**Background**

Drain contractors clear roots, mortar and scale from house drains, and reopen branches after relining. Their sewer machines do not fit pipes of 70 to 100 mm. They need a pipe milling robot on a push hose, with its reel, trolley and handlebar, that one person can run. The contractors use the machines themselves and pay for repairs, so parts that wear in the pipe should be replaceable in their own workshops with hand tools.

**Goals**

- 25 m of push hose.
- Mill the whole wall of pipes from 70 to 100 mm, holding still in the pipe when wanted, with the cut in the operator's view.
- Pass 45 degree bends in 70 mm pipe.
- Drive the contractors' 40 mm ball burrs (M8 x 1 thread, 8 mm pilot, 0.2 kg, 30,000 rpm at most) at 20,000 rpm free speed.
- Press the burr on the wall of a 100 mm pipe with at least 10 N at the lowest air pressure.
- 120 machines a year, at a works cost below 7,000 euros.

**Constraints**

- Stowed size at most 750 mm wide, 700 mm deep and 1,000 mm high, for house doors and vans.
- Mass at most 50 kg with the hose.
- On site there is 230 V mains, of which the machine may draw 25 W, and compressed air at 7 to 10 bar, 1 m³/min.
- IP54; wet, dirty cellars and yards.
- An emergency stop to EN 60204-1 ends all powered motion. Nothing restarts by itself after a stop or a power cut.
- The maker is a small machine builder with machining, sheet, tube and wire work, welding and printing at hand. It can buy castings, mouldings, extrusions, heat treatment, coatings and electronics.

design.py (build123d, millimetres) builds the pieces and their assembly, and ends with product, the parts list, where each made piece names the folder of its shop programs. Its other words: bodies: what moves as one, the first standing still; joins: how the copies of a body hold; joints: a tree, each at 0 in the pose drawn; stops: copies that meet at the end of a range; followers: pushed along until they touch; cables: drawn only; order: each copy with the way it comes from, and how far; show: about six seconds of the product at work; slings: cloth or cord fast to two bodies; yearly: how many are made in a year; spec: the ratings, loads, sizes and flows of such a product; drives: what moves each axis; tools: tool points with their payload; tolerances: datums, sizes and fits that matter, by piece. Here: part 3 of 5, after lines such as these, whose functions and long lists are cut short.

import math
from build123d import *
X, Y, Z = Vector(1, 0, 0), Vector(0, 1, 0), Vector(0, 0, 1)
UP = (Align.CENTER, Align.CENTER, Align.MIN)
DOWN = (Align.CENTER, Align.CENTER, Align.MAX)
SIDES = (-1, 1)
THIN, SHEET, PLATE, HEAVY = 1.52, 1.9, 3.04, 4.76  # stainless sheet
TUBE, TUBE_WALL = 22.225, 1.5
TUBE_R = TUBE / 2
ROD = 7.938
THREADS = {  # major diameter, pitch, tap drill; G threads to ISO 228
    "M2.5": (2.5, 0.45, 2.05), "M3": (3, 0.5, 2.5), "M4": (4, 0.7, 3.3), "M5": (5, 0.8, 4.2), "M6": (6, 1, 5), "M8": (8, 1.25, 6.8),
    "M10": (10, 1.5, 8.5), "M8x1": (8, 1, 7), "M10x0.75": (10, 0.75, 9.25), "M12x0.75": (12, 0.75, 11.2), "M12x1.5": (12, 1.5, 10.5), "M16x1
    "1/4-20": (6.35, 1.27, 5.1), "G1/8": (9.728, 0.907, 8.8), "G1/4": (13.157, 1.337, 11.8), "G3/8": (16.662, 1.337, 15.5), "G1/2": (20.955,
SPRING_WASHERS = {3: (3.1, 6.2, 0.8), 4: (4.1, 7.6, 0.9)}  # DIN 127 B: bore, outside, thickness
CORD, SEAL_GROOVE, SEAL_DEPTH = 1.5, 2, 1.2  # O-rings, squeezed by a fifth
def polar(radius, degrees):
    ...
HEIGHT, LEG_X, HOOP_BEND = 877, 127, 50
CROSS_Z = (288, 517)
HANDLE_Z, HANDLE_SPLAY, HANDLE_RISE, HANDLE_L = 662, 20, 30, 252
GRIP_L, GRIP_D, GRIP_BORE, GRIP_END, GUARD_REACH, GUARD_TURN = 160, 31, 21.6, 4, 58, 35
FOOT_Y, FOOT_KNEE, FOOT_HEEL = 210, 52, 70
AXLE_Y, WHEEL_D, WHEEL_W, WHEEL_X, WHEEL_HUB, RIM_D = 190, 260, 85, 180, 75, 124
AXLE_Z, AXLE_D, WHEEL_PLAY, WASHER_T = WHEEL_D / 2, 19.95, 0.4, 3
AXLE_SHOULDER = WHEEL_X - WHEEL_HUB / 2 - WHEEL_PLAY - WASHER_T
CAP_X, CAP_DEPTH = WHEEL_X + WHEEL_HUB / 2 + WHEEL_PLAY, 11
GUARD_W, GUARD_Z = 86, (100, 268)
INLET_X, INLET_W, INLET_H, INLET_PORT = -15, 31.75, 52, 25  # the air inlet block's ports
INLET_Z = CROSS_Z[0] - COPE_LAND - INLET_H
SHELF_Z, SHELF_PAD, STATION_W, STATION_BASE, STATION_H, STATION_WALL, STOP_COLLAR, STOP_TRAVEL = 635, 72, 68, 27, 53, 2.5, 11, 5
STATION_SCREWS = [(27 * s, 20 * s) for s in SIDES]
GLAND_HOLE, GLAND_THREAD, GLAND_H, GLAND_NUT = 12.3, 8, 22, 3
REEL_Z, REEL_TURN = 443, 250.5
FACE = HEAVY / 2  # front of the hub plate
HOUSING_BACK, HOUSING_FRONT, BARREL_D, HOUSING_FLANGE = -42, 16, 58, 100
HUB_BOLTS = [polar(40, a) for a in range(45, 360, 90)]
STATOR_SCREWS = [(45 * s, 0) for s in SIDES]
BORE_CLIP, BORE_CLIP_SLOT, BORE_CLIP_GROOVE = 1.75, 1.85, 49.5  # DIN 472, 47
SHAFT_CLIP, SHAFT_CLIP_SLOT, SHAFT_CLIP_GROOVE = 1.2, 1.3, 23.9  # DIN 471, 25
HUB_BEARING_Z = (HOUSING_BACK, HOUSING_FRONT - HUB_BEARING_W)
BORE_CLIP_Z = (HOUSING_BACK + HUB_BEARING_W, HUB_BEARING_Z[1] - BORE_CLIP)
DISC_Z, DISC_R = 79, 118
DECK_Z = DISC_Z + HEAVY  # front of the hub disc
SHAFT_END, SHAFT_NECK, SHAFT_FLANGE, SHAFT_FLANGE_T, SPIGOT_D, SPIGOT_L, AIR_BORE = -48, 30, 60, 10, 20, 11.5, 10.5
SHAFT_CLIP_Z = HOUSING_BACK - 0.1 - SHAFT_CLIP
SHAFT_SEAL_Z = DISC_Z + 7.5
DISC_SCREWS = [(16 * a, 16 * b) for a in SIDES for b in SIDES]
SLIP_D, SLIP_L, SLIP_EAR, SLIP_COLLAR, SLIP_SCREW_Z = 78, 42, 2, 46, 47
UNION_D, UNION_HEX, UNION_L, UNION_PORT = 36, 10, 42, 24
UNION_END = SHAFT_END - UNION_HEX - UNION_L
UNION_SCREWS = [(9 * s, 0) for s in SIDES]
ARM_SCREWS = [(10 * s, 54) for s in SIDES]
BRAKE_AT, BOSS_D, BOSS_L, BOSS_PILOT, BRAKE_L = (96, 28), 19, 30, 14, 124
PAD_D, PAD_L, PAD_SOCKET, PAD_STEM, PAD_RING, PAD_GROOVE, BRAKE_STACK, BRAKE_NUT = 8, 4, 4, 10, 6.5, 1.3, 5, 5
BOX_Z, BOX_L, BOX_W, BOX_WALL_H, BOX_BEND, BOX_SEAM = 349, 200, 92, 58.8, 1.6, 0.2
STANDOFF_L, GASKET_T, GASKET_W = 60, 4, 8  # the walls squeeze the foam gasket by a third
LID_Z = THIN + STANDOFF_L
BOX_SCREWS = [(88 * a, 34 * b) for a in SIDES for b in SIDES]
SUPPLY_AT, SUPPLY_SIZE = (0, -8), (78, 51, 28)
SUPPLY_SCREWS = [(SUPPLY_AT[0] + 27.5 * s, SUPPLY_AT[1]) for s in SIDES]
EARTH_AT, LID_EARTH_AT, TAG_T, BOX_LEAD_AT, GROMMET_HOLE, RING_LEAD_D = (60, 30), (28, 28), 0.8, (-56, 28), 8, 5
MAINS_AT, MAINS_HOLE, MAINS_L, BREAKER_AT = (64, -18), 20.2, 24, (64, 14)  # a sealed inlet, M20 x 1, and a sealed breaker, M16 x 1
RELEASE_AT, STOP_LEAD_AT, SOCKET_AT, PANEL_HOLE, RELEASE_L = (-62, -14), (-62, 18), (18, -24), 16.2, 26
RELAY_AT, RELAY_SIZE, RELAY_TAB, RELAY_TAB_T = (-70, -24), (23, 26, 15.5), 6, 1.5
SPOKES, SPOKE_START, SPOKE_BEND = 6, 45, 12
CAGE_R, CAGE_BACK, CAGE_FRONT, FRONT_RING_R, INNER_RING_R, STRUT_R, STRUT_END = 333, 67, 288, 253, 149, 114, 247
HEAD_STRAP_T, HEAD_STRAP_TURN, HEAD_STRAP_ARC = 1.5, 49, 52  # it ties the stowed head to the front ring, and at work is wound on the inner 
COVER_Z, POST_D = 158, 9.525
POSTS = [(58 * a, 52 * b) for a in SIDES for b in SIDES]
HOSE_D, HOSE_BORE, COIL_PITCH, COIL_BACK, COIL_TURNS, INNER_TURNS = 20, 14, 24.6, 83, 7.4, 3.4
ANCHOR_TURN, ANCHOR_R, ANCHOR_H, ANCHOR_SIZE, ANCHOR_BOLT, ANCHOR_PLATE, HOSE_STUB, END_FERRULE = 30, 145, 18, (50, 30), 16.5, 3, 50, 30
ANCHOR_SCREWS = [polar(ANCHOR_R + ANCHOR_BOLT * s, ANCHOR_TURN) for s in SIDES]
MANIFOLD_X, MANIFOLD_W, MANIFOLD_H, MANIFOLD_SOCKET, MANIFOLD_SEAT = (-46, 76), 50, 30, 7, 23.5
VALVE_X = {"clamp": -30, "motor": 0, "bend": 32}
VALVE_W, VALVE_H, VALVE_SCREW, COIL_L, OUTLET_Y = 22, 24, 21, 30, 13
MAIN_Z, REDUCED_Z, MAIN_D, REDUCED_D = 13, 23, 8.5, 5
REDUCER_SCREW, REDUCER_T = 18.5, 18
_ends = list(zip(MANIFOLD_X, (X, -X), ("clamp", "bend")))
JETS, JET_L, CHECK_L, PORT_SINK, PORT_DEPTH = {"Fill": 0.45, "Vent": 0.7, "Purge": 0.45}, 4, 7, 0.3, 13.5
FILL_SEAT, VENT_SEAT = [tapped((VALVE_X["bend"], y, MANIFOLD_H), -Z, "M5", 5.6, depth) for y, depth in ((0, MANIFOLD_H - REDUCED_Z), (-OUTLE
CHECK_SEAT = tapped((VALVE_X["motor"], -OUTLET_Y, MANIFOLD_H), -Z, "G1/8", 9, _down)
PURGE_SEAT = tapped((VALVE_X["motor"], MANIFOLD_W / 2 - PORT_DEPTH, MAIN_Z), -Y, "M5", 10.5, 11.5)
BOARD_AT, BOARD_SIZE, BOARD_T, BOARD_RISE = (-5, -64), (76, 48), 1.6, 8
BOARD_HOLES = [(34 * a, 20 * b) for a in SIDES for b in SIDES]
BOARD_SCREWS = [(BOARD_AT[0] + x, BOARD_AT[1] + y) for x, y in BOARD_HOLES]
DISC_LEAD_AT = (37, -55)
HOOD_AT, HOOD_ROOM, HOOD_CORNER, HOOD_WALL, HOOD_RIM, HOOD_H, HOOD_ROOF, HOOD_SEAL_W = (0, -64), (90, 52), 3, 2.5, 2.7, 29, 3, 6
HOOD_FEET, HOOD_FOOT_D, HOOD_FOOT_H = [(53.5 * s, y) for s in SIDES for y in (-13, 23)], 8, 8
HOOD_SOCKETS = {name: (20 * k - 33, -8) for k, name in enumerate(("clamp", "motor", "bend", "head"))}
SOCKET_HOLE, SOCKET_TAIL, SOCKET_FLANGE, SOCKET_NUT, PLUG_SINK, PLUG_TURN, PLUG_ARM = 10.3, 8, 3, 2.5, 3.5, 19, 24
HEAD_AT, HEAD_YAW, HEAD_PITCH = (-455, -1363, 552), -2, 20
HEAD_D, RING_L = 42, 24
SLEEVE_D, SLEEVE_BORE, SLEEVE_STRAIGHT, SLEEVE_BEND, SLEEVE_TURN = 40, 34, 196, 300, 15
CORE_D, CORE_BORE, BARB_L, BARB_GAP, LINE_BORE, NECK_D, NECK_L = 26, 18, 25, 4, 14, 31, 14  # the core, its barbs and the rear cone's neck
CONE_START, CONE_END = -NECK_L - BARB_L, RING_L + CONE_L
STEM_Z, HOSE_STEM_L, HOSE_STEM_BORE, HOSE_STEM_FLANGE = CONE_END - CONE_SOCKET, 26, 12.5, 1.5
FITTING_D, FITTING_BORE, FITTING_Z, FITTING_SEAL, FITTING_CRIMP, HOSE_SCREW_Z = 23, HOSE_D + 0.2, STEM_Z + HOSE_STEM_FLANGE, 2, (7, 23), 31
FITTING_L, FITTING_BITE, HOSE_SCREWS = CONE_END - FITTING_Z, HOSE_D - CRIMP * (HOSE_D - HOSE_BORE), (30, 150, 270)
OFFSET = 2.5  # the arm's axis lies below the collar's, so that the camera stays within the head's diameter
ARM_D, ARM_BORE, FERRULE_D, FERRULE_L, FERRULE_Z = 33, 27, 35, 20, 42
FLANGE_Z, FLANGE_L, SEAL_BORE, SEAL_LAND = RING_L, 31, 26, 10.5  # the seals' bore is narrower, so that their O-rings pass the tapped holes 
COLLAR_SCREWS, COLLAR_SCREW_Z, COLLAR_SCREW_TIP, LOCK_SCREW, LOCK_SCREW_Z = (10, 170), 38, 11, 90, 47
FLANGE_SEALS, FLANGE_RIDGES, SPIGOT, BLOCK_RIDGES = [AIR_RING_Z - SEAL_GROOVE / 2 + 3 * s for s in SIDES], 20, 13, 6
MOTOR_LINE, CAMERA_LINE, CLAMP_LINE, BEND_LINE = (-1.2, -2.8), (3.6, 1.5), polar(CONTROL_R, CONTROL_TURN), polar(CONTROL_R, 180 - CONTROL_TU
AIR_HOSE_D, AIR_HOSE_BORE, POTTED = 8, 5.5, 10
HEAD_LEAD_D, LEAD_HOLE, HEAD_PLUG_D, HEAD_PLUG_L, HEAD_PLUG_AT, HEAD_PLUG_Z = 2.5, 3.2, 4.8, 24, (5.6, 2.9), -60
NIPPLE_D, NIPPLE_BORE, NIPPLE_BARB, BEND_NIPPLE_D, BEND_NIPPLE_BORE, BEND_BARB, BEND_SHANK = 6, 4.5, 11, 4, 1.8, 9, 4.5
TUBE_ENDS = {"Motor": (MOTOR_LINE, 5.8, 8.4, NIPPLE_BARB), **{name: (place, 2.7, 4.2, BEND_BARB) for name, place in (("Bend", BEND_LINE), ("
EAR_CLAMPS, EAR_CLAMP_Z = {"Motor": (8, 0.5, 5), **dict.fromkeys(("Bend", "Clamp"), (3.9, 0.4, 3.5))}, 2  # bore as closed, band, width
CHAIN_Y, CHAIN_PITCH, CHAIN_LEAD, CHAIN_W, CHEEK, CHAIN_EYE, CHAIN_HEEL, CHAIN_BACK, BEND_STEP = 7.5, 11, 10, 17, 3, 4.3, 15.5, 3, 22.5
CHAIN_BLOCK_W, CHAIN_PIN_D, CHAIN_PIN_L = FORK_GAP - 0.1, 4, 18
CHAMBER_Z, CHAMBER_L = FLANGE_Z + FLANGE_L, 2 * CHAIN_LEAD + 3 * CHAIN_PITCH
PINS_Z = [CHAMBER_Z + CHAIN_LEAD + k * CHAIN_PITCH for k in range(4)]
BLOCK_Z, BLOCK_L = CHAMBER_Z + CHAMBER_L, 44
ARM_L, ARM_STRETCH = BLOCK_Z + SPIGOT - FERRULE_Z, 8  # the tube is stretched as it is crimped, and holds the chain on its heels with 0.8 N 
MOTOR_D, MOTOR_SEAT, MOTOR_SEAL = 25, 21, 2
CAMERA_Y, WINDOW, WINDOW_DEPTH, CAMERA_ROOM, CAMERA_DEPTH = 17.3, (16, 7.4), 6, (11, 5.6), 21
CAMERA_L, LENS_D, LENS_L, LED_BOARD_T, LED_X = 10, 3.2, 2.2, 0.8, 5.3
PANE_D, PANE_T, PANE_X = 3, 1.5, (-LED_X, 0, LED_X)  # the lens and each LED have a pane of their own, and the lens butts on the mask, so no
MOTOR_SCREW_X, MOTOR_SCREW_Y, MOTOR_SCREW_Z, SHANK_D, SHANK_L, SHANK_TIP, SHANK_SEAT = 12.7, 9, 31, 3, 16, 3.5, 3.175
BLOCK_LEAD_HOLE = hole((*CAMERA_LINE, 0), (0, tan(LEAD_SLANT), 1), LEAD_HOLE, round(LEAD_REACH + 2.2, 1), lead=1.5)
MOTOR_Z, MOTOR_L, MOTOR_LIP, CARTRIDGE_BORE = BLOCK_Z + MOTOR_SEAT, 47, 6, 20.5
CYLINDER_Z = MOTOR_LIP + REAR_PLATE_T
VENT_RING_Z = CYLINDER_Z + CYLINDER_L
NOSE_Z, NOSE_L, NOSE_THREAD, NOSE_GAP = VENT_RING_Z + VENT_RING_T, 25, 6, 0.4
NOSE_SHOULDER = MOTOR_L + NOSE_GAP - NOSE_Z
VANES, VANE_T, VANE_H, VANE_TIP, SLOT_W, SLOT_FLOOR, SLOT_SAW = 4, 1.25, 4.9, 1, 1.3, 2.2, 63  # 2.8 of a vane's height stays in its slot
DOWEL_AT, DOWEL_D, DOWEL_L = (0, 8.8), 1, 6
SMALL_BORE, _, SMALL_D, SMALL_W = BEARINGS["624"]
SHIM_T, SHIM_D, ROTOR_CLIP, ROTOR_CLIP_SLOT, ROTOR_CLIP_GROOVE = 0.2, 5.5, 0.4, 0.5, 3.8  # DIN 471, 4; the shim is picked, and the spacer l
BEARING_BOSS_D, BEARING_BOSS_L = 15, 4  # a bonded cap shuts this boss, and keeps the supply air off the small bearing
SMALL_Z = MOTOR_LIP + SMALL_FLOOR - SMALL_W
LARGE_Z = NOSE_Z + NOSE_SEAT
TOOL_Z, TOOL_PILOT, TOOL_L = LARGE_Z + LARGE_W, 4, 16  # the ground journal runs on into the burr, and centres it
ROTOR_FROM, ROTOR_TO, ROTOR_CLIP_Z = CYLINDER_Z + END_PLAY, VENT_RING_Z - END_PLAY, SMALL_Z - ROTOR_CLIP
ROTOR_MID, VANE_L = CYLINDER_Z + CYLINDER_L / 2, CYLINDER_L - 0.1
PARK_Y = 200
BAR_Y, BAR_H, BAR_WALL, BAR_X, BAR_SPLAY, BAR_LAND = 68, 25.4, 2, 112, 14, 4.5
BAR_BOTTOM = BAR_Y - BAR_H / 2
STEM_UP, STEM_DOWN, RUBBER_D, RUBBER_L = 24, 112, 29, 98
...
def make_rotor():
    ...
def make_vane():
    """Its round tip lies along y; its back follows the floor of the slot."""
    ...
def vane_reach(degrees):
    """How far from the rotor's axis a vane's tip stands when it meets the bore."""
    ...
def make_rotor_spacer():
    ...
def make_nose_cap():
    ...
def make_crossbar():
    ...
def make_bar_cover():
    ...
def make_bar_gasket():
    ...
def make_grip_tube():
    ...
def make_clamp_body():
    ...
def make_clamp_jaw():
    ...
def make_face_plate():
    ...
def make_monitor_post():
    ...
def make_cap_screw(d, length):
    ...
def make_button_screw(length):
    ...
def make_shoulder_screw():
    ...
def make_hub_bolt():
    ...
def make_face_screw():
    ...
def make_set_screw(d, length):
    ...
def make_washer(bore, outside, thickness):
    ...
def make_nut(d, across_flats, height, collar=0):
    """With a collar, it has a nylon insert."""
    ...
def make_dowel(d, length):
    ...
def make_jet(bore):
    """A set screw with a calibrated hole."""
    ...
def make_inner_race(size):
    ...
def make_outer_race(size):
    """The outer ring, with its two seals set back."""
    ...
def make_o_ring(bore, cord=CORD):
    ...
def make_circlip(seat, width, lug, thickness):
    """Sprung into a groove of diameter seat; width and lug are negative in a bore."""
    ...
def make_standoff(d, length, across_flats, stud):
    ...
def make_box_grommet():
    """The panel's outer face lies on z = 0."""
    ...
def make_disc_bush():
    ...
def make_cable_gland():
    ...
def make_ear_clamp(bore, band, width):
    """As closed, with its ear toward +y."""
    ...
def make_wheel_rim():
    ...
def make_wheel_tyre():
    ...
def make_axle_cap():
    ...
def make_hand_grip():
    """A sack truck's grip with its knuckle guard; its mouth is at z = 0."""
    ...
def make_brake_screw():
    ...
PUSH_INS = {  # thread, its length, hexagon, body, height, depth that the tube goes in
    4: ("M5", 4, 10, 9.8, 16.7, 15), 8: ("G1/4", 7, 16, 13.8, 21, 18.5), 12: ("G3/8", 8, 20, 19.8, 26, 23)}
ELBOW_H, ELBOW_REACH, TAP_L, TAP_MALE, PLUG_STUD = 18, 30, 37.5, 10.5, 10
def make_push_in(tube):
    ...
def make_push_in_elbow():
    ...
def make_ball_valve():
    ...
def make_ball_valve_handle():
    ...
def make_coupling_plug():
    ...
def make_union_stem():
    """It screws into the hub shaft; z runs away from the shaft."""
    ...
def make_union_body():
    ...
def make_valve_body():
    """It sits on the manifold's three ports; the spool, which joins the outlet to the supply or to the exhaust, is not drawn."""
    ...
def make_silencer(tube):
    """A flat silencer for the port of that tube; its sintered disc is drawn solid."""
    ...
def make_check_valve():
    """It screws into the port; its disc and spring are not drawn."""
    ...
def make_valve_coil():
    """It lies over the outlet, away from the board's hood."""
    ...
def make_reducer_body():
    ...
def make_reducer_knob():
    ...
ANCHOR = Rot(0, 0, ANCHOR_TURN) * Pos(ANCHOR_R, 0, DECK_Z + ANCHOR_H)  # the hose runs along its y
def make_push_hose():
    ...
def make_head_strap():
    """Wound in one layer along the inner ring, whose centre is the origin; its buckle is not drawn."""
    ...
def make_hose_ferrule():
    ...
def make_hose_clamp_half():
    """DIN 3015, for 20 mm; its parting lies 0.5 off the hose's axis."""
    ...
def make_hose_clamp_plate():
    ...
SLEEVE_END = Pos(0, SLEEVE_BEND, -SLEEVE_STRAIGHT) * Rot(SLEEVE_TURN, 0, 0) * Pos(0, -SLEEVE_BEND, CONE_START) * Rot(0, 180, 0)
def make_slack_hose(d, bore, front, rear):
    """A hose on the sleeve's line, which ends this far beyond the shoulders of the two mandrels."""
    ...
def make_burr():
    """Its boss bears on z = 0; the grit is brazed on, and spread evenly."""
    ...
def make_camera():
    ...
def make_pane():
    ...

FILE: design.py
# ================================================================ bought: electrics and handlebar fittings
def make_slip_ring_stator():
    with BuildPart() as stator:
        revolve(half_section([(SLIP_D, 0), (SLIP_D, SLIP_L, 2)], [(SLIP_COLLAR + 0.2, 0), (SLIP_COLLAR + 0.2, SLIP_L)]), Axis.Z)
        with BuildSketch():
            with Locations(*STATOR_SCREWS):
                RectangleRounded(16, 14, 4)
                Circle(2.5, mode=Mode.SUBTRACT)
        extrude(amount=SLIP_EAR)
    return stator.part


def make_slip_ring_rotor():
    with BuildPart() as rotor:
        add(make_washer(SHAFT_NECK, SLIP_COLLAR, SLIP_SCREW_Z + 3).moved(Pos(0, 0, 1)))
        with Locations(Location((0, 0, SLIP_SCREW_Z), (-90, 0, 0))):
            Cylinder(2, SLIP_COLLAR, align=UP, mode=Mode.SUBTRACT)
    return rotor.part


def make_power_supply():
    length, width, height = SUPPLY_SIZE
    with BuildPart() as supply:
        Box(length, width, height, align=UP)
        with Locations((length / 2, 0, height)):
            Box(28, width, 28, mode=Mode.SUBTRACT)  # the step with the five terminals
        with Locations((-7, 0, height)):
            with GridLocations(9, 10, 6, 4):
                Cylinder(2.5, 2, mode=Mode.SUBTRACT)
        with Locations(*[(x - SUPPLY_AT[0], 0) for x, _ in SUPPLY_SCREWS]):
            Cylinder(1.5, 4, align=UP, mode=Mode.SUBTRACT)
    return supply.part


def make_earth_tag():
    with BuildPart() as tag:
        with BuildSketch():
            Circle(4)
            Rectangle(14, 4, align=(Align.MAX, Align.CENTER))
            Circle(2.15, mode=Mode.SUBTRACT)
        extrude(amount=TAG_T)
    return tag.part


def make_mains_inlet():
    with BuildPart() as inlet:
        revolve(half_section([(17, -MAINS_L), (17, -12), (20, -12), (20, 0), (26, 0), (26, 3, 0.5), (22, 3), (22, 14, 1)]), Axis.Z)
        with Locations((0, 0, 3)):
            Cylinder(9, 11, align=UP, mode=Mode.SUBTRACT)
            with PolarLocations(4.5, 3, 90):
                Cylinder(1, 8, align=UP)  # pins
    return inlet.part


def make_mains_breaker():
    return make_turned([(14, -MAINS_L), (14, -10), (16, -10), (16, 0), (21, 0), (21, 4, 0.5), (13, 4), (11, 13, 2)])


STATION_ENTRY = Location((STATION_W / 2, 0, STATION_BASE / 2), (0, 90, 0))


def make_stop_base():
    with BuildPart() as base:
        with BuildSketch():
            RectangleRounded(STATION_W, STATION_W, 5)
        extrude(amount=STATION_BASE)
        offset(amount=-STATION_WALL, openings=base.faces().sort_by(Axis.Z)[-1])
        with Locations(*STATION_SCREWS):
            Hole(2.25)
        with Locations(STATION_ENTRY):
            Cylinder(GLAND_HOLE / 2, STATION_WALL, align=DOWN, mode=Mode.SUBTRACT)
    return base.part


def make_stop_body():
    """The box's lid, with the button's collar; the contact blocks under it are not drawn."""
    with BuildPart() as lid:
        with BuildSketch(Plane.XY.offset(STATION_BASE)):
            RectangleRounded(STATION_W, STATION_W, 5)
        extrude(amount=STATION_H - STATION_BASE)
        offset(amount=-STATION_WALL, openings=lid.faces().sort_by(Axis.Z)[0])
        fillet(lid.edges().group_by(Axis.Z)[-1], 2)
        with Locations((0, 0, STATION_H)):
            with GridLocations(STATION_W - 13, STATION_W - 13, 2, 2):
                Cylinder(3, 1.5, align=DOWN, mode=Mode.SUBTRACT)  # the lid's sunk screws
            Cylinder(14.75, STOP_COLLAR, align=UP)
        with Locations((0, 0, STATION_H + STOP_COLLAR)):
            Cylinder(9.03, STOP_TRAVEL + 3, align=DOWN, mode=Mode.SUBTRACT)
    return lid.part


def make_stop_head():
    """The collar's top lies on z = 0."""
    with BuildPart() as head:
        revolve(half_section([(18, -3), (18, 9), (40, 9, 1), (40, 28)]), Axis.Z)
        fillet(head.edges().sort_by(Axis.Z)[-1], 9)
    return head.part


def make_release_button():
    return make_turned([(14, -RELEASE_L), (14, -15), (16, -15), (16, 0), (18, 0), (18, 2, 0.6), (12, 2), (12, 2.5)])


def make_stop_relay():
    """It lies on its side, with the hole of its tab at the origin and its blades at the far end."""
    with BuildPart() as relay:
        with BuildSketch():
            RectangleRounded(12, 2 * RELAY_TAB + 2, 2)
            Circle(2.25, mode=Mode.SUBTRACT)
        extrude(amount=RELAY_TAB_T)
        with Locations((0, RELAY_TAB)):
            Box(*RELAY_SIZE, align=(Align.CENTER, Align.MIN, Align.MIN))
    return relay.part


def make_hood_socket():
    return make_turned([(10, -SOCKET_TAIL), (10, 0), (13, 0), (13, SOCKET_FLANGE, 0.4)], [(0, -SOCKET_TAIL), (0, -PLUG_SINK), (8, -PLUG_SINK), (8, SOCKET_FLANGE)])


def make_hood_plug():
    """Its front lies on z = 0, and its lead leaves along x."""
    with BuildPart() as plug:
        revolve(half_section([(8, 0, 0.4), (8, 7), (10, 7), (10, 11), (12.5, 11), (12.5, PLUG_TURN + 6.25, 2)]), Axis.Z)
        with Locations(Location((0, 0, PLUG_TURN), (0, 90, 0))):
            Cone(5.5, 4, PLUG_ARM, align=UP)
    return plug.part


def make_panel_socket():
    return make_turned([(16, -12), (16, 0), (19, 0), (19, 2.5), (15, 2.5), (15, 10)], [(0, -12), (0, 2), (13, 2), (13, 10)])


def make_cable_plug():
    return make_turned([(13, 2), (13, 10), (19, 10, 0.5), (19, 19, 0.5), (16, 19), (16, 32), (10, 39)])


def make_push_button():
    return make_turned([(12, -PANEL_DEPTH), (12, 0), (15, 0), (15, 1.8, 0.6), (10, 1.8), (10, 3, 0.5)])


def make_switch():
    return make_turned([(12, -PANEL_DEPTH), (12, 0), (13.5, 0), (13.5, 1, 0.4), (8, 1), (7, 8, 1.5)])


def make_dimmer():
    return make_turned([(12, -PANEL_DEPTH), (12, 0), (16, 0), (15, 11, 1)])


def make_lead_gland():
    bore = TUBE - 2 * TUBE_WALL - 0.2
    return make_turned([(bore, -8, 0.5), (bore, 0), (TUBE, 0), (TUBE, 2, 0.5), (14, 2), (14, 11), (8, 18)], [(4, -8), (4, 18)])


def make_cord_grip():
    return make_washer(RING_LEAD_D, TUBE - 2 * TUBE_WALL - 0.2, 16)


def make_rubber_grip():
    mouth = RUBBER_L - 3
    return make_turned([(RUBBER_D, -3, 2), (RUBBER_D, mouth - 7), (RUBBER_D + 2.5, mouth - 7, 1), (RUBBER_D + 2.5, mouth, 1)], [(RING_LEAD_D, -3), (RING_LEAD_D, 0), (GRIP_BORE, 0), (GRIP_BORE, mouth)])


JACK = Location((-MONITOR[0] / 2, JACK_Y, 0), (0, -90, 0))
POWER_JACK = Location((MONITOR[0] / 2, POWER_JACK_Y, 0), (0, 90, 0))


def make_monitor():
    width, height, depth = MONITOR
    with BuildPart() as monitor:
        with BuildSketch():
            with Locations((0, height / 2)):
                RectangleRounded(width, height, 7)
        extrude(amount=depth / 2, both=True)
        fillet(monitor.edges().group_by(Axis.Z)[-1] + monitor.edges().group_by(Axis.Z)[0], 2)
        with BuildSketch(Plane.XY.offset(depth / 2)):
            with Locations(((MONITOR_SIDE - width) / 2 + 1, height / 2)):
                RectangleRounded(MONITOR_SIDE - 2, height - 5, 4)  # ribbed grip
                with GridLocations(0, 12, 1, 4):
                    Rectangle(MONITOR_SIDE, 1, mode=Mode.SUBTRACT)
            with Locations((width / 2 - 9, height / 2 + 1)):
                RectangleRounded(MONITOR_SIDE - 3, height - 14, 4)  # key strip
            with Locations((0, 6)):
                RectangleRounded(58, 7, 2)
        extrude(amount=1)
        with Locations((0, height / 2 + 4, depth / 2)):
            Box(*SCREEN, 1.5, align=DOWN, mode=Mode.SUBTRACT)
        with Locations((width / 2 - 9, height / 2 + 1, depth / 2)):
            with GridLocations(0, 13, 1, 4):
                Cylinder(4, 1.8, align=UP)  # keys
        with Locations((0, 6, depth / 2)):
            with GridLocations(18, 0, 3, 1):
                Box(15, 4, 1.8, align=UP)
        with Locations(Rot(-90, 0, 0)):
            Cylinder(_quarter / 2, FOOT_SOCKET, align=UP, mode=Mode.SUBTRACT)
        with Locations(JACK, POWER_JACK):
            Cylinder(JACK_D / 2, JACK_L + 1, align=DOWN, mode=Mode.SUBTRACT)
    return monitor.part


def make_video_plug():
    return make_turned([(JACK_D, -JACK_L, 0.8), (JACK_D, 0), (6, 0), (6, 16), (11, 16, 0.5), (11, 20, 0.5), (6, 20), (6, VIDEO_PLUG_L, 1)])


def make_power_plug():
    return make_turned([(JACK_D, -JACK_L, 0.4), (JACK_D, 0), (8, 0, 0.5), (8, 10), (5, POWER_PLUG_L)])


def make_lock_wheel():
    with BuildPart() as wheel:
        add(make_washer(_quarter, LOCK_WHEEL_D, LOCK_WHEEL_T))
        with PolarLocations(LOCK_WHEEL_D / 2 + 0.3, 30):
            Hole(0.9)  # knurl
    return wheel.part


def make_screen():
    with BuildPart() as screen:
        Box(*SCREEN, 1, align=UP)
    return screen.part


LEVER_ARM = Location((0, 0, LEVER_HUB - 7), (0, 90 - LEVER_DROP, 0))


def make_clamp_lever():
    with BuildPart() as lever:
        revolve(half_section([(6, -LEVER_STUD, 0.6), (6, 0), (13, 0), (13, 7), (17, 9), (17, LEVER_HUB, 2)]), Axis.Z)
        with Locations(LEVER_ARM):
            Cylinder(3, LEVER_L, align=UP)
            Cylinder(2.5, LEVER_L + 8, align=UP)
    return lever.part


def make_ball_knob():
    with BuildPart() as knob:
        with Locations((0, 0, 8)):
            Sphere(10)
        split(bisect_by=Plane.XY)
        Cylinder(2.5, 9.1, align=UP, mode=Mode.SUBTRACT)
    return knob.part


# ================================================================ places
HUB = Location((0, 0, REEL_Z), (90, 0, 0))
REEL = HUB * Rot(0, 0, REEL_TURN)
DECK = REEL * Pos(0, 0, DECK_Z)
BOARD = DECK * Pos(*BOARD_AT, BOARD_RISE)
REDUCERS = [DECK * Plane((x, 0, MANIFOLD_H / 2), x_dir=Y * -way.X, z_dir=-way).location for x, way, _ in _ends]
OUTLETS = {v: DECK * Location((x, MANIFOLD_W / 2, MAIN_Z), (-90, 0, 0)) for v, x in VALVE_X.items()}
EXHAUSTS = {v: DECK * Location((x, -MANIFOLD_W / 2, MAIN_Z), (90, 0, 0)) for v, x in VALVE_X.items()}
HOOD = DECK * Pos(*HOOD_AT)
HOOD_PLUGS = {name: HOOD * Pos(*p, HOOD_H - PLUG_SINK) * Rot(0, 0, 0 if name == "head" else 90) for name, p in HOOD_SOCKETS.items()}
SEATS = {name: DECK * Plane(seat["at"] + seat["along"] * sunk, z_dir=-seat["along"]).location
         for name, seat, sunk in (("Fill", FILL_SEAT, PORT_SINK), ("Vent", VENT_SEAT, PORT_SINK), ("Purge", PURGE_SEAT, 3), ("Check", CHECK_SEAT, PORT_SINK))}
VALVES = {v: DECK * Pos(x, 0, MANIFOLD_H) for v, x in VALVE_X.items()}
FLIP = Rot(0, 180, 0)
BOX = HUB * Pos(0, BOX_Z - REEL_Z, -FACE) * FLIP
LID = BOX * Pos(0, 0, LID_Z + THIN)
EARTHS = [BOX * Pos(*EARTH_AT, THIN), BOX * Pos(*LID_EARTH_AT, LID_Z) * Rot(180, 0, 0)]
UNION = HUB * Pos(0, 0, SHAFT_END - UNION_HEX) * FLIP
UNION_INLET = UNION * Location((0, -UNION_D / 2 - 2, UNION_PORT), (90, 0, 0))
INLET = Pos(INLET_X, 0, INLET_Z)
AIR_TAP = INLET * Plane((0, INLET_W / 2, INLET_PORT), x_dir=-X, z_dir=Y).location
ELBOW = INLET * Rot(0, 0, 40) * Rot(180, 0, 0)
BRAKE = HUB * Pos(*BRAKE_AT, DISC_Z - PAD_L - BRAKE_STACK) * FLIP
STATION = Pos(0, 0, SHELF_Z)
STOP_GLANDS = [(LID * Pos(*STOP_LEAD_AT), THIN), (STATION * STATION_ENTRY, STATION_WALL)]  # place, and the wall that it grips
HANDLES = [Pos(LEG_X * s, 0, HANDLE_Z) * Rot(0, 0, 90 - HANDLE_SPLAY * s) for s in SIDES]
TILT = Rot(0, -HANDLE_RISE, 0)
WHEELS = [Location((0, AXLE_Y, AXLE_Z), (0, 90 * s, 0)) for s in SIDES]
HEAD = Pos(HEAD_AT) * Rot(0, 0, HEAD_YAW) * Rot(90 - HEAD_PITCH, 0, 0)
CONE = HEAD * SLEEVE_END
ARM = HEAD * Pos(0, -OFFSET, 0)
BLOCK = ARM * Pos(0, 0, BLOCK_Z)
LEAD_WAY = BLOCK * Plane(BLOCK_LEAD_HOLE["at"], z_dir=BLOCK_LEAD_HOLE["along"]).location
CAMERA = BLOCK * Pos(0, CAMERA_Y, BLOCK_L - WINDOW_DEPTH)
MOTOR = ARM * Pos(0, 0, MOTOR_Z)
VANE_TURNS = [360 * k / VANES for k in range(VANES)]
BAR = Location((0, PARK_Y, CROSS_Z[1]), (90, 0, 0)) * FLIP
STEMS = [BAR * Pos(BAR_X * s, BAR_Y) * Rot(0, 0, BAR_SPLAY * s) * Rot(-90, 0, 0) * Rot(0, 0, 90 + 90 * s) for s in SIDES]
PANEL = BAR * Pos(0, BAR_Y, TUBE_R)
BAR_BACK = BAR * Pos(0, BAR_Y, -TUBE_R) * FLIP
MOUNT = BAR * Location((0, BAR_Y + BAR_H / 2, 0), (-90, 0, 0))
SCREEN_FOOT = BAR * Pos(0, BAR_Y + BAR_H / 2 + MONITOR_RISE, 0)
LEVER = BAR * Location((LEVER_X, -CLAMP_GAP - JAW_H, 0), (90, 0, 0))
FACES = [BAR * turn * Pos(0, 0, CLAMP_T / 2) for turn in (Location(), FLIP)]  # the second, behind the clamp


def chain_place(pin, x=0, way=1):
    """A link whose first hole lies on that pin, whose length runs forward or back, and which is centred on x; its y is toward the camera."""
    return ARM * Plane((x, CHAIN_Y, PINS_Z[pin]), x_dir=Z * way, z_dir=-X * way).location


def radial(place, radius, degrees, z):
    """A place on that radius, with z pointing outward."""
    return place * Plane((*polar(radius, degrees), z), z_dir=polar(1, degrees)).location


def tube_end(name):
    place, bore, outside, length = TUBE_ENDS[name]
    return ARM * Pos(*place, FLANGE_Z - length) * make_washer(bore, outside, length)


def ear_clamp(name):
    """Its ear points away from the other lines."""
    x, y = TUBE_ENDS[name][0]
    return ARM * Pos(x, y, FLANGE_Z - EAR_CLAMP_Z - EAR_CLAMPS[name][2]) * Rot(0, 0, 180 * (y < 0)) * make_ear_clamp(*EAR_CLAMPS[name])


if __name__ == "__main__":
    screws = {size: make_cap_screw(*size) for size in [(3, 4), (3, 6), (3, 12), (3, 30), (4, 8), (4, 25), (5, 12), (6, 35), (6, 55)]}
    cross_tube, handle_tube, handle_strap, foot_plate = make_cross_tube(), make_handle_tube(), make_handle_strap(), make_foot_plate()
    axle_bracket, wheel_guard, hand_grip, axle_cap = make_axle_bracket(), make_wheel_guard(), make_hand_grip(), make_axle_cap()
    wheel_rim, wheel_tyre, wheel_washer = make_wheel_rim(), make_wheel_tyre(), make_washer(21, 37, WASHER_T)
    box_standoff, board_standoff, panel_nut = make_standoff(4, STANDOFF_L, 7, 6), make_standoff(3, BOARD_RISE, 5.5, 4.5), make_nut(16, 19, 3)
    earth_tag, earth_washer, supply_washer, lock_nut = make_earth_tag(), make_washer(*SPRING_WASHERS[4]), make_washer(*SPRING_WASHERS[3]), make_nut(6, 10, 5.2, 1.8)
    hub_bolt, hub_inner, hub_outer = make_hub_bolt(), make_inner_race("6005"), make_outer_race("6005")
    bore_clip = make_circlip(BORE_CLIP_GROOVE, -4.4, -6.4, BORE_CLIP)
    spoke, cover_post, hose_clamp_half = make_spoke(), make_cover_post(), make_hose_clamp_half()
    valve_body, valve_coil, reducer_body, reducer_knob, small_fitting = make_valve_body(), make_valve_coil(), make_reducer_body(), make_reducer_knob(), make_push_in(4)
    sleeve_ring, core_ferrule, tube_ferrule, set_screw, collar_screw = make_sleeve_ring(), make_core_ferrule(), make_tube_ferrule(), make_set_screw(4, 6), make_set_screw(4, 8)
    link_plate, chain_block, chain_pin = make_link_plate(), make_chain_block(), make_dowel(CHAIN_PIN_D, CHAIN_PIN_L)
    bend_nipple, flange_o_ring, brake_nut = make_bend_nipple(), make_o_ring(23.5), make_nut(10, 16, BRAKE_NUT)
    hood_socket, socket_nut, hood_plug = make_hood_socket(), make_nut(10, 12, SOCKET_NUT), make_hood_plug()
    cable_gland, gland_nut, small_silencer, pane = make_cable_gland(), make_nut(12, 15, GLAND_NUT), make_silencer(4), make_pane()
    motor_screw, bar_screw = make_shoulder_screw(), make_button_screw(6)
    vane, motor_dowel = make_vane(), make_dowel(DOWEL_D, DOWEL_L)
    grip_tube, rubber_grip, lead_gland = make_grip_tube(), make_rubber_grip(), make_lead_gland()
    push_button, switch, face_plate, face_screw = make_push_button(), make_switch(), make_face_plate(), make_face_screw()
    lead_potting, hose_insert = make_washer(HEAD_LEAD_D, LEAD_HOLE - 0.04, POTTED), make_washer(NIPPLE_BORE, NIPPLE_D, POTTED)
    assembly = Compound(children=[
        Location() * make_hoop(),  # Hoop-1
        *[Pos(0, 0, z) * Rot(0, 0, 180) * cross_tube for z in CROSS_Z],  # Cross tube
        HUB * Pos(0, 0, -FACE) * make_hub_plate(),  # Hub plate-1
        *[place * TILT * handle_tube for place in HANDLES],  # Handle tube
        *[place * Location((0, HEAVY / 2, 0), (90, 0, 0)) * handle_strap for place in HANDLES],  # Handle strap
        *[Plane((LEG_X * s + HEAVY / 2, 0, 0), x_dir=-Y, z_dir=-X).location * foot_plate for s in SIDES],  # Foot plate
        Location((0, -FOOT_Y, TUBE_R), (0, 90, 0)) * make_foot_tube(),  # Foot tube-1
        *[Plane((LEG_X * s - HEAVY / 2, 0, 0), x_dir=Y, z_dir=X).location * axle_bracket for s in SIDES],  # Axle bracket
        WHEELS[1] * make_axle(),  # Axle-1
        *[Plane(((LEG_X + TUBE_R) * s, PLATE / 2 * s, sum(GUARD_Z) / 2), x_dir=X * s, z_dir=-Y * s).location * wheel_guard for s in SIDES],  # Wheel guard
        HUB * Pos(*BRAKE_AT) * make_brake_boss(),  # Brake boss-1
        Location((0, 0, CROSS_Z[1]), (-90, 0, 0)) * make_parking_peg(),  # Parking peg-1
        INLET * make_inlet_block(),  # Inlet block-1
        STATION * Pos(0, 0, -HEAVY) * make_stop_shelf(),  # Stop shelf-1
        *[place * Pos(0, 0, AXLE_SHOULDER) * wheel_washer for place in WHEELS],  # Wheel washer
        *[place * Pos(0, 0, WHEEL_X) * wheel_rim for place in WHEELS],  # Wheel rim
        *[place * Pos(0, 0, WHEEL_X) * wheel_tyre for place in WHEELS],  # Wheel tyre
        *[place * Pos(0, 0, CAP_X) * axle_cap for place in WHEELS],  # Axle cap
        *[place * TILT * Pos(HANDLE_L + GRIP_END - GRIP_L, 0) * Rot(0, 90, 0) * Rot(0, 0, -GUARD_TURN * s) * hand_grip for place, s in zip(HANDLES, SIDES)],  # Hand grip
        AIR_TAP * make_ball_valve(),  # Ball valve-1
        AIR_TAP * make_ball_valve_handle(),  # Ball valve handle-1
        AIR_TAP * Pos(0, 0, TAP_L) * make_coupling_plug(),  # Coupling plug-1
        ELBOW * make_push_in_elbow(),  # Inlet elbow-1
        BOX * make_supply_box(),  # Supply box-1
        BOX * Pos(*SUPPLY_AT, THIN) * make_power_supply(),  # Power supply-1
        *[BOX * Pos(*p) * FLIP * supply_washer for p in SUPPLY_SCREWS],  # Supply washer
        *[BOX * Pos(*p, -SPRING_WASHERS[3][2]) * FLIP * screws[3, 4] for p in SUPPLY_SCREWS],  # Supply screw
        BOX * Pos(*BOX_LEAD_AT, THIN) * make_box_grommet(),  # Box grommet-1
        *[place * earth_tag for place in EARTHS],  # Earth tag
        *[place * Pos(0, 0, TAG_T) * earth_washer for place in EARTHS],  # Earth washer
        *[place * screws[4, 8] for place in (EARTHS[0] * Pos(0, 0, TAG_T + SPRING_WASHERS[4][2]), LID * Pos(*LID_EARTH_AT))],  # Earth screw
        EARTHS[1] * Pos(0, 0, TAG_T + SPRING_WASHERS[4][2]) * make_nut(4, 7, 3.2),  # Earth nut-1

        *[BOX * Pos(*p, THIN) * box_standoff for p in BOX_SCREWS],  # Box standoff
        BOX * Pos(0, 0, LID_Z - GASKET_T) * make_lid_gasket(),  # Lid gasket-1
        BOX * Pos(0, 0, LID_Z) * make_box_lid(),  # Box lid-1
        *[LID * Pos(*p) * screws[4, 8] for p in BOX_SCREWS],  # Lid screw
        LID * Pos(*MAINS_AT) * make_mains_inlet(),  # Mains inlet-1
        LID * Pos(*MAINS_AT, -THIN - 3) * make_nut(20, 24, 3),  # Inlet nut-1
        LID * Pos(*BREAKER_AT) * make_mains_breaker(),  # Mains breaker-1
        BOX * Pos(*RELAY_AT, THIN) * make_stop_relay(),  # Stop relay-1
        BOX * Pos(*RELAY_AT, THIN + RELAY_TAB_T) * screws[4, 8],  # Relay screw-1
        LID * Pos(*RELEASE_AT) * make_release_button(),  # Release button-1
        STATION * make_stop_base(),  # Emergency stop base-1
        *[STATION * Pos(*p, STATION_WALL) * screws[4, 8] for p in STATION_SCREWS],  # Stop screw
        STATION * make_stop_body(),  # Emergency stop-1
        STATION * Pos(0, 0, STATION_H + STOP_COLLAR) * make_stop_head(),  # Emergency stop head-1
        *[place * cable_gland for place, _ in STOP_GLANDS],  # Stop gland
        *[place * Pos(0, 0, -wall - GLAND_NUT) * gland_nut for place, wall in STOP_GLANDS],  # Gland nut
        LID * Pos(*SOCKET_AT) * make_panel_socket(),  # Handlebar socket-1
        *[LID * Pos(*p, -THIN - 3) * panel_nut for p in (RELEASE_AT, SOCKET_AT, BREAKER_AT)],  # Panel nut
        LID * Pos(*SOCKET_AT) * make_cable_plug(),  # Handlebar plug-1
        HUB * make_hub_housing(),  # Hub housing-1
        *[HUB * Pos(*p, -FACE) * FLIP * hub_bolt for p in HUB_BOLTS],  # Hub bolt
        *[HUB * Pos(0, 0, z) * bore_clip for z in BORE_CLIP_Z],  # Bore circlip
        *[HUB * Pos(0, 0, z) * hub_outer for z in HUB_BEARING_Z],  # Hub bearing outer
        *[HUB * Pos(0, 0, z) * hub_inner for z in HUB_BEARING_Z],  # Hub bearing inner
        REEL * make_hub_shaft(),  # Hub shaft-1
        HUB * Pos(0, 0, SHAFT_CLIP_Z) * make_circlip(SHAFT_CLIP_GROOVE, 3, 4.4, SHAFT_CLIP),  # Shaft circlip-1
        HUB * Pos(0, 0, SHAFT_SEAL_Z + SEAL_GROOVE / 2) * make_o_ring(17.5),  # Shaft O-ring-1
        HUB * Pos(0, 0, HOUSING_FRONT) * make_slip_ring_stator(),  # Slip ring stator-1
        REEL * Pos(0, 0, HOUSING_FRONT) * make_slip_ring_rotor(),  # Slip ring rotor-1
        *[HUB * Pos(*p, HOUSING_FRONT + SLIP_EAR) * screws[4, 8] for p in STATOR_SCREWS],  # Stator screw
        REEL * Location((0, (SHAFT_NECK - 0.05) / 2 + 6, HOUSING_FRONT + SLIP_SCREW_Z), (-90, 0, 0)) * set_screw,  # Slip ring set screw-1
        HUB * Pos(0, 0, SHAFT_END) * FLIP * make_union_stem(),  # Union stem-1
        UNION * make_union_body(),  # Union body-1
        UNION_INLET * make_push_in(12),  # Union fitting-1
        HUB * make_torque_arm(),  # Torque arm-1
        *[HUB * Pos(*p, -FACE - PLATE) * FLIP * screws[4, 8] for p in ARM_SCREWS],  # Arm screw
        *[HUB * Pos(*p, UNION_END - PLATE) * FLIP * screws[4, 8] for p in UNION_SCREWS],  # Union screw
        BRAKE * make_brake_screw(),  # Brake screw-1
        BRAKE * make_brake_pad(),  # Brake pad-1
        BRAKE * Pos(0, 0, -BRAKE_STACK) * make_washer(4.2, PAD_D, BRAKE_STACK),  # Brake spring-1
        BRAKE * Pos(0, 0, PAD_RING + PAD_GROOVE / 2) * make_o_ring(2.5, 1),  # Pad O-ring-1
        *[HUB * Pos(*BRAKE_AT, -FACE - k * BRAKE_NUT) * brake_nut for k in (1, 2)],  # Brake nut
        REEL * Pos(0, 0, DISC_Z) * make_hub_disc(),  # Hub disc-1
        *[REEL * Rot(0, 0, SPOKE_START + 360 * k / SPOKES) * spoke for k in range(SPOKES)],  # Spoke
        REEL * Pos(0, 0, CAGE_FRONT) * make_front_ring(),  # Front ring-1
        REEL * Pos(0, 0, CAGE_FRONT) * make_inner_ring(),  # Inner ring-1
        REEL * Pos(0, 0, CAGE_BACK - ROD) * make_rear_ring(),  # Rear ring-1
        REEL * Pos(0, 0, CAGE_FRONT) * Rot(0, 0, HEAD_STRAP_TURN) * make_head_strap(),  # Head strap-1
        DECK * Pos(*DISC_LEAD_AT) * make_disc_bush(),  # Disc bush-1
        DECK * make_manifold(),  # Manifold-1
        SEATS["Fill"] * make_jet(JETS["Fill"]),  # Fill jet-1
        SEATS["Vent"] * make_jet(JETS["Vent"]),  # Vent jet-1
        SEATS["Purge"] * make_jet(JETS["Purge"]),  # Purge jet-1
        SEATS["Check"] * make_check_valve(),  # Check valve-1
        *[DECK * Pos(*p, MANIFOLD_SEAT) * screws[6, 35] for p in DISC_SCREWS],  # Disc screw
        VALVES["motor"] * valve_body,  # Motor valve-1
        VALVES["motor"] * valve_coil,  # Motor valve coil-1
        VALVES["clamp"] * valve_body,  # Clamp valve-1
        VALVES["clamp"] * valve_coil,  # Clamp valve coil-1
        VALVES["bend"] * valve_body,  # Bend valve-1
        VALVES["bend"] * valve_coil,  # Bend valve coil-1
        *[place * Pos(0, VALVE_SCREW * s, VALVE_H) * screws[3, 30] for place in VALVES.values() for s in SIDES],  # Valve screw
        REDUCERS[0] * reducer_body,  # Clamp regulator-1
        REDUCERS[0] * Pos(0, 0, REDUCER_T + 20) * reducer_knob,  # Clamp regulator knob-1
        REDUCERS[1] * reducer_body,  # Bend regulator-1
        REDUCERS[1] * Pos(0, 0, REDUCER_T + 20) * reducer_knob,  # Bend regulator knob-1
        *[place * Pos(REDUCER_SCREW * s, 0, REDUCER_T) * screws[4, 25] for place in REDUCERS for s in SIDES],  # Regulator screw
        OUTLETS["motor"] * make_push_in(8),  # Motor fitting-1
        *[OUTLETS[v] * small_fitting for v in ("clamp", "bend")],  # Control fitting
        EXHAUSTS["motor"] * make_silencer(8),  # Motor silencer-1
        *[EXHAUSTS[v] * small_silencer for v in ("clamp", "bend")],  # Control silencer
        *[DECK * Pos(*p) * board_standoff for p in BOARD_SCREWS],  # Board standoff
        BOARD * make_valve_board(),  # Valve board-1
        *[BOARD * Pos(*p, BOARD_T) * screws[3, 6] for p in BOARD_HOLES],  # Board screw
        HOOD * make_hood_gasket(),  # Hood gasket-1
        HOOD * make_board_hood(),  # Board hood-1
        *[HOOD * Pos(*p, HOOD_FOOT_H) * screws[3, 12] for p in HOOD_FEET],  # Hood screw
        *[HOOD * Pos(*p, HOOD_H) * hood_socket for p in HOOD_SOCKETS.values()],  # Hood socket
        *[HOOD * Pos(*p, HOOD_H - HOOD_ROOF - SOCKET_NUT) * socket_nut for p in HOOD_SOCKETS.values()],  # Socket nut
        *[place * hood_plug for place in HOOD_PLUGS.values()],  # Hood plug
        REEL * Pos(0, 0, COVER_Z) * make_hub_cover(),  # Hub cover-1
        *[DECK * Pos(*p) * cover_post for p in POSTS],  # Cover post
        *[REEL * Pos(*p, DISC_Z) * FLIP * screws[5, 12] for p in POSTS],  # Cover screw
        REEL * make_push_hose(),  # Push hose-1
        REEL * ANCHOR * Location((0, -HOSE_STUB, 0), (-90, 0, 0)) * make_hose_ferrule(),  # Hose ferrule-1
        *[REEL * ANCHOR * turn * hose_clamp_half for turn in (FLIP, Location())],  # Hose clamp
        REEL * ANCHOR * Pos(0, 0, ANCHOR_H) * make_hose_clamp_plate(),  # Hose clamp plate-1
        *[REEL * Pos(*p, DECK_Z + 2 * ANCHOR_H + ANCHOR_PLATE) * screws[6, 55] for p in ANCHOR_SCREWS],  # Hose clamp screw
        *[REEL * Pos(*p, DISC_Z) * FLIP * lock_nut for p in ANCHOR_SCREWS],  # Hose clamp nut
        CONE * make_rear_cone(),  # Rear cone-1
        CONE * Pos(0, 0, FITTING_Z) * make_washer(HOSE_BORE, HOSE_D, FITTING_L),  # Push hose end-1
        CONE * Pos(0, 0, FITTING_Z) * make_hose_fitting(),  # Hose fitting-1
        CONE * Pos(0, 0, STEM_Z) * make_hose_stem(),  # Hose stem-1
        CONE * Pos(0, 0, FITTING_Z + FITTING_SEAL + SEAL_GROOVE / 2) * make_o_ring(22.5),  # Hose O-ring-1
        *[radial(CONE, HOSE_D / 2 + 6, a, HOSE_SCREW_Z) * set_screw for a in HOSE_SCREWS],  # Hose screw
        HEAD * Pos(*HEAD_PLUG_AT, HEAD_PLUG_Z) * make_turned([(HEAD_PLUG_D, 0, 0.8), (HEAD_PLUG_D, HEAD_PLUG_L, 0.8)]),  # Camera plug-1
        HEAD * make_collar(),  # Collar-1
        HEAD * make_slack_hose(CORE_D, CORE_BORE, -BARB_GAP, -BARB_GAP - NECK_L),  # Core hose-1
        HEAD * make_slack_hose(SLEEVE_D, SLEEVE_BORE, RING_L, RING_L),  # Clamping sleeve-1
        *[place * Pos(0, 0, z) * core_ferrule for place, z in ((HEAD, -BARB_L), (CONE, CONE_START))],  # Core ferrule
        *[place * sleeve_ring for place in (HEAD, CONE)],  # Sleeve ring
        *[radial(ARM, COLLAR_SCREW_TIP + 8, a, COLLAR_SCREW_Z) * collar_screw for a in COLLAR_SCREWS],  # Collar screw
        radial(ARM, FERRULE_D / 2 + 4, LOCK_SCREW, LOCK_SCREW_Z) * make_set_screw(4, 4),  # Lock screw-1
        ARM * Pos(0, 0, FLANGE_Z) * make_rear_flange(),  # Rear flange-1
        *[ARM * Pos(0, 0, FLANGE_Z + z + SEAL_GROOVE / 2) * flange_o_ring for z in FLANGE_SEALS],  # Flange O-ring
        ARM * Pos(*MOTOR_LINE, FLANGE_Z) * make_motor_nipple(),  # Motor nipple-1
        ARM * Pos(*BEND_LINE, FLANGE_Z) * bend_nipple,  # Bend nipple-1
        ARM * Pos(*CLAMP_LINE, FLANGE_Z) * bend_nipple,  # Clamp nipple-1
        tube_end("Motor"),  # Motor tube end-1
        tube_end("Bend"),  # Bend tube end-1
        tube_end("Clamp"),  # Clamp tube end-1
        ear_clamp("Motor"),  # Motor tube clamp-1
        ear_clamp("Bend"),  # Bend tube clamp-1
        ear_clamp("Clamp"),  # Clamp tube clamp-1
        *[ARM * Pos(*MOTOR_LINE, z) * hose_insert for z in (CHAMBER_Z - POTTED, BLOCK_Z)],  # Hose insert
        *[place * lead_potting for place in (ARM * Pos(*CAMERA_LINE, CHAMBER_Z - POTTED), LEAD_WAY * Pos(0, 0, 1.5))],  # Lead potting
        ARM * Pos(0, 0, FERRULE_Z) * make_washer(ARM_BORE, ARM_D, ARM_L),  # Bending tube-1
        *[ARM * place * tube_ferrule for place in (Pos(0, 0, FERRULE_Z), Pos(0, 0, FERRULE_Z + ARM_L) * FLIP)],  # Tube ferrule
        ARM * Pos(*MOTOR_LINE, CHAMBER_Z - POTTED) * make_washer(AIR_HOSE_BORE, AIR_HOSE_D, CHAMBER_L + 2 * POTTED),  # Inner hose-1
        *[chain_place(pin) * chain_block for pin in (0, 2)],  # Chain block
        *[chain_place(pin, (CHAIN_W - CHEEK) / 2 * way, way) * link_plate for pin, way in ((1, 1), (2, -1))],  # Link plate
        *[chain_place(pin, CHAIN_PIN_L / 2) * chain_pin for pin in range(len(PINS_Z))],  # Chain pin
        BLOCK * make_camera_block(),  # Camera block-1
        CAMERA * make_camera(),  # Camera-1
        CAMERA * make_led_board(),  # LED board-1
        CAMERA * Pos(0, 0, LENS_L) * make_window_mask(),  # Window mask-1
        *[CAMERA * Pos(x, 0, LENS_L + THIN - PANE_T) * pane for x in PANE_X],  # Camera window
        *[BLOCK * Location((MOTOR_SCREW_X * s, MOTOR_SCREW_Y, MOTOR_SCREW_Z), (-90, 0, 0)) * motor_screw for s in SIDES],  # Motor screw
        MOTOR * make_motor_housing(),  # Motor housing-1
        MOTOR * Pos(0, 0, MOTOR_SEAL + SEAL_GROOVE / 2) * make_o_ring(24.5),  # Motor O-ring-1
        MOTOR * Pos(0, 0, MOTOR_LIP) * make_rear_plate(),  # Rear plate-1
        MOTOR * Pos(0, 0, MOTOR_LIP - BEARING_BOSS_L) * make_bearing_cap(),  # Bearing cap-1
        MOTOR * Pos(0, 0, CYLINDER_Z) * make_motor_cylinder(),  # Motor cylinder-1
        MOTOR * Pos(0, 0, VENT_RING_Z) * make_venting_ring(),  # Venting ring-1
        *[MOTOR * Pos(*DOWEL_AT, z - DOWEL_L / 2) * motor_dowel for z in (CYLINDER_Z, VENT_RING_Z)],  # Motor dowel
        MOTOR * Pos(0, 0, NOSE_Z) * make_nose_cap(),  # Nose cap-1
        MOTOR * make_rotor(),  # Rotor-1
        *[MOTOR * Rot(0, 0, a) * Location((vane_reach(a), 0, ROTOR_MID), (90, 0, 0)) * vane for a in VANE_TURNS],  # Vane
        MOTOR * Pos(0, 0, SMALL_Z) * make_outer_race("624"),  # Small bearing outer-1
        MOTOR * Pos(0, 0, SMALL_Z) * make_inner_race("624"),  # Small bearing inner-1
        MOTOR * Pos(0, 0, SMALL_Z + SMALL_W) * make_washer(SMALL_BORE + 0.05, SHIM_D, SHIM_T),  # Rotor shim-1
        MOTOR * Pos(0, 0, ROTOR_CLIP_Z) * make_circlip(ROTOR_CLIP_GROOVE, 0.8, 1.6, ROTOR_CLIP),  # Rotor circlip-1
        MOTOR * Pos(0, 0, ROTOR_TO) * make_rotor_spacer(),  # Rotor spacer-1
        MOTOR * Pos(0, 0, LARGE_Z) * make_outer_race("688"),  # Large bearing outer-1
        MOTOR * Pos(0, 0, LARGE_Z) * make_inner_race("688"),  # Large bearing inner-1
        MOTOR * Pos(0, 0, TOOL_Z) * make_burr(),  # Burr-1
        BAR * Pos(0, BAR_Y) * make_crossbar(),  # Crossbar-1
        *[place * grip_tube for place in STEMS],  # Grip tube
        *[place * Pos(0, 0, -STEM_DOWN) * rubber_grip for place in STEMS],  # Rubber grip
        *[place * Pos(0, 0, STEM_UP) * lead_gland for place in STEMS],  # Lead gland
        STEMS[0] * Pos(0, 0, -STEM_DOWN) * make_cord_grip(),  # Cord grip-1
        BAR_BACK * make_bar_gasket(),  # Bar gasket-1
        BAR_BACK * Pos(0, 0, BAR_COVER_GAP) * make_bar_cover(),  # Bar cover-1
        *[BAR_BACK * Pos(*p, BAR_COVER_GAP + SHEET) * bar_screw for p in BAR_COVER_SCREWS],  # Bar cover screw
        PANEL * Pos(-BUTTON_X, 0) * push_button,  # Motor button-1
        PANEL * Pos(-SWITCH_X, 0) * switch,  # Clamp switch-1
        PANEL * Pos(SWITCH_X, 0) * switch,  # Vent button-1
        PANEL * Pos(BUTTON_X, 0) * push_button,  # Bend button-1
        PANEL * Pos(DIMMER_X, 0) * make_dimmer(),  # Dimmer-1
        BAR * make_clamp_body(),  # Clamp body-1
        BAR * Location((-CLOCK_X, BAR_BOTTOM - 8, 0), (-90, 0, 0)) * make_dowel(4, 12),  # Clamp dowel-1
        MOUNT * make_monitor_post(),  # Monitor post-1
        MOUNT * Pos(0, 0, MONITOR_RISE - LOCK_WHEEL_T) * make_lock_wheel(),  # Lock wheel-1
        SCREEN_FOOT * make_monitor(),  # Monitor-1
        SCREEN_FOOT * Pos(0, MONITOR[1] / 2 + 4, MONITOR[2] / 2 - 1.5) * make_screen(),  # Screen-1
        SCREEN_FOOT * JACK * make_video_plug(),  # Video plug-1
        SCREEN_FOOT * POWER_JACK * make_power_plug(),  # Power plug-1
        *[place * face_plate for place in FACES],  # Face plate
        *[place * Pos(*p, HEAVY) * face_screw for place in FACES for p in FACE_SCREWS],  # Face screw
        BAR * make_clamp_jaw(),  # Clamp jaw-1
        BAR * Pos(*JAW_PIN, -JAW_PIN_L / 2) * make_dowel(JAW_PIN_D, JAW_PIN_L),  # Jaw pin-1
        LEVER * make_clamp_lever(),  # Clamp lever-1
        LEVER * LEVER_ARM * Pos(0, 0, LEVER_L) * make_ball_knob(),  # Lever knob-1
    ])


# ================================================================ the product
STAINLESS, ALUMINIUM, CUTLERY, BRONZE = "stainless steel 304", "aluminium 6061-T6", "stainless steel 420", "phosphor bronze"


def made(material, finish, *names, **more):
    return {name: {"folder": name.lower().replace(" ", "_"), "material": material, "finish": finish, **more} for name in names}


def standard(size, *names):
    return {name: {"bought": size, "material": "stainless steel 304", "finish": "stainless steel"} for name in names}


def bought(what, material, finish, grams, *threads, **more):
    return {"bought": what, "material": material, "finish": finish, "grams": grams, **({"threads": list(threads)} if threads else {}), **more}


def thread(size, male, start, end):
    return {"male": male, "d": THREADS[size][0], "pitch": THREADS[size][1], "from": list(start), "to": list(end)}


def push_in(tube, grams):
    size, stud = PUSH_INS[tube][:2]
    return bought(f"push-in fitting {size}, {tube} mm tube, 10 bar", "brass", "nickel", grams, thread(size, True, (0, 0, 0), (0, 0, -stud)))


def silencer(tube, grams):
    size, stud = PUSH_INS[tube][:2]
    return bought(f"flat exhaust silencer {size}, sintered bronze", "brass", "brass", grams, thread(size, True, (0, 0, 0), (0, 0, -stud)))


def copies(name, count):
    return [f"{name}-{k + 1}" for k in range(count)]


def at(place, *point):
    return [round(v, 3) for v in (place * Pos(*point)).position]


def way(place, *direction):
    return [round(v, 6) for v in (place * Pos(*direction)).position - place.position]


def put(names, place=Location(), direction=(0, 0, 1), travel=60, **more):
    return {"put": [names] if isinstance(names, str) else names, "from": way(place, *direction), "travel": travel, **more}


def first(name):
    return {"put": [name]}


def group(name, *steps):
    return {"group": name, "steps": list(steps)}


def behind_disc(name, places):
    """They come in from the rim, between the frame and the hub disc."""
    return [put(f"{name}-{k}", HUB, BEHIND, path=[way(REEL, 0, 0, -36), way(REEL, *(Vector(p).normalized() * 300))]) for k, p in enumerate(places, 1)]


def line(body, place, *points, start=None, end=None):
    """Points of a cable in a place's coordinates, each heading from its neighbour behind to the one ahead."""
    points = [Vector(p) for p in points]
    heads = [((b - p).normalized() if b != p else Vector()) + ((p - a).normalized() if a != p else Vector()) for a, p, b in zip(points[:1] + points, points, points[1:] + points[-1:])]
    heads = [Vector(start or heads[0]), *heads[1:-1], Vector(end or heads[-1])][-len(points):]
    return [[body, at(place, *p), way(place, *h.normalized())] for p, h in zip(points, heads)]


def cable(d, finish, *lines):
    return {"d": d, "finish": finish, "through": [point for part in lines for point in part]}


WORLD, AHEAD, BEHIND, ABOVE, BELOW, RIGHT, LEFT = Location(), (0, 0, 1), (0, 0, -1), (0, 1, 0), (0, -1, 0), (1, 0, 0), (-1, 0, 0)
WHEEL, VALVE, REGULATOR = "wheel 3.00-4, 260 x 85, plastic rim, roller bearing 20, 150 kg", "solenoid valve {}, manifold type with its face seals, 10 bar, 12 V DC 3 W, IP54", "miniature pressure regulator, manifold type, locking knob, 10 bar in, {} bar out"
SLIP_RING, ROTARY_UNION, HOSE = "sealed through-bore slip ring, bore 30, 12 ways 2 A, with video pair, IP54", "rotary union G3/8, one passage, air 10 bar", "push hose 20 mm x 25 m, wire-braided polyurethane, with three air tubes and camera cable"
BRAKE_SCREW, STOP, TAP, MONITOR_UNIT = "T-handle clamping screw M10 x 110, with a 4 mm socket for a tip", "emergency stop station 68 x 68, 40 mm head, 2 NC, 3 A, IP65", "mini ball valve G1/2, T handle, 15 bar", "TFT monitor 3.5 inch with SD recorder, 12 V 4 W, IP54 with its plugs in"
_panel_thread = thread("M12x0.75", True, (0, 0, 0), (0, 0, -PANEL_DEPTH))

PIECES = {
    **made(STAINLESS, "#b9b9bd stainless steel", "Hoop", "Cross tube", "Hub plate", "Handle tube", "Handle strap", "Foot plate", "Foot tube", "Axle bracket", "Axle", "Wheel guard",
           "Parking peg", "Inlet block", "Supply box", "Box lid", "Torque arm", "Hub shaft", "Hub disc", "Spoke", "Front ring", "Inner ring", "Cover post", "Rear ring", "Stop shelf"),
    **made(STAINLESS, "#b9b9bd stainless steel", "Brake boss", threads=[thread("M10", False, (0, 0, BOSS_L), (0, 0, -FACE))]),
    **made(STAINLESS, "polished stainless steel", "Hub cover", "Rear cone", "Collar", "Camera block", "Crossbar", "Grip tube"),
    **made(STAINLESS, "polished stainless steel", "Sleeve ring", "Tube ferrule", set=True),
    **made(STAINLESS, "stainless steel", "Core ferrule", "Hose fitting", set=True),
    **made(STAINLESS, "stainless steel", "Rear flange", "Link plate", "Rotor spacer", "Hose stem", "Motor nipple", "Bend nipple", "Window mask", "Bar cover"),
    **made(STAINLESS, "stainless steel", "Clamp nipple", folder="bend_nipple"),
    **made(STAINLESS, "polished stainless steel", "Motor housing", threads=[thread("M22x1", False, (0, 0, MOTOR_L), (0, 0, MOTOR_L - NOSE_THREAD))]),
    **made(STAINLESS, "polished stainless steel", "Nose cap", threads=[thread("M22x1", True, (0, 0, 3.5), (0, 0, NOSE_SHOULDER - 2))]),

    **made(STAINLESS, "polished stainless steel", "Monitor post", threads=[thread("M8", True, (0, 0, -MOUNT_STUD), (0, 0, MOUNT_THREAD - MOUNT_STUD)),
                                                                             thread("1/4-20", True, (0, 0, MOUNT_H + 2), (0, 0, MONITOR_RISE + MOUNT_TIP))]),
    **made(CUTLERY, "stainless steel", "Rotor", "Motor cylinder"),
    **made(BRONZE, "bronze", "Rear plate", "Venting ring", "Bearing cap", "Chain block", "Brake pad"),
    **made("PTFE", "black plastic", "Vane"),
    **made(ALUMINIUM, "aluminium", "Hub housing", "Manifold", "Clamp jaw", "Face plate"),
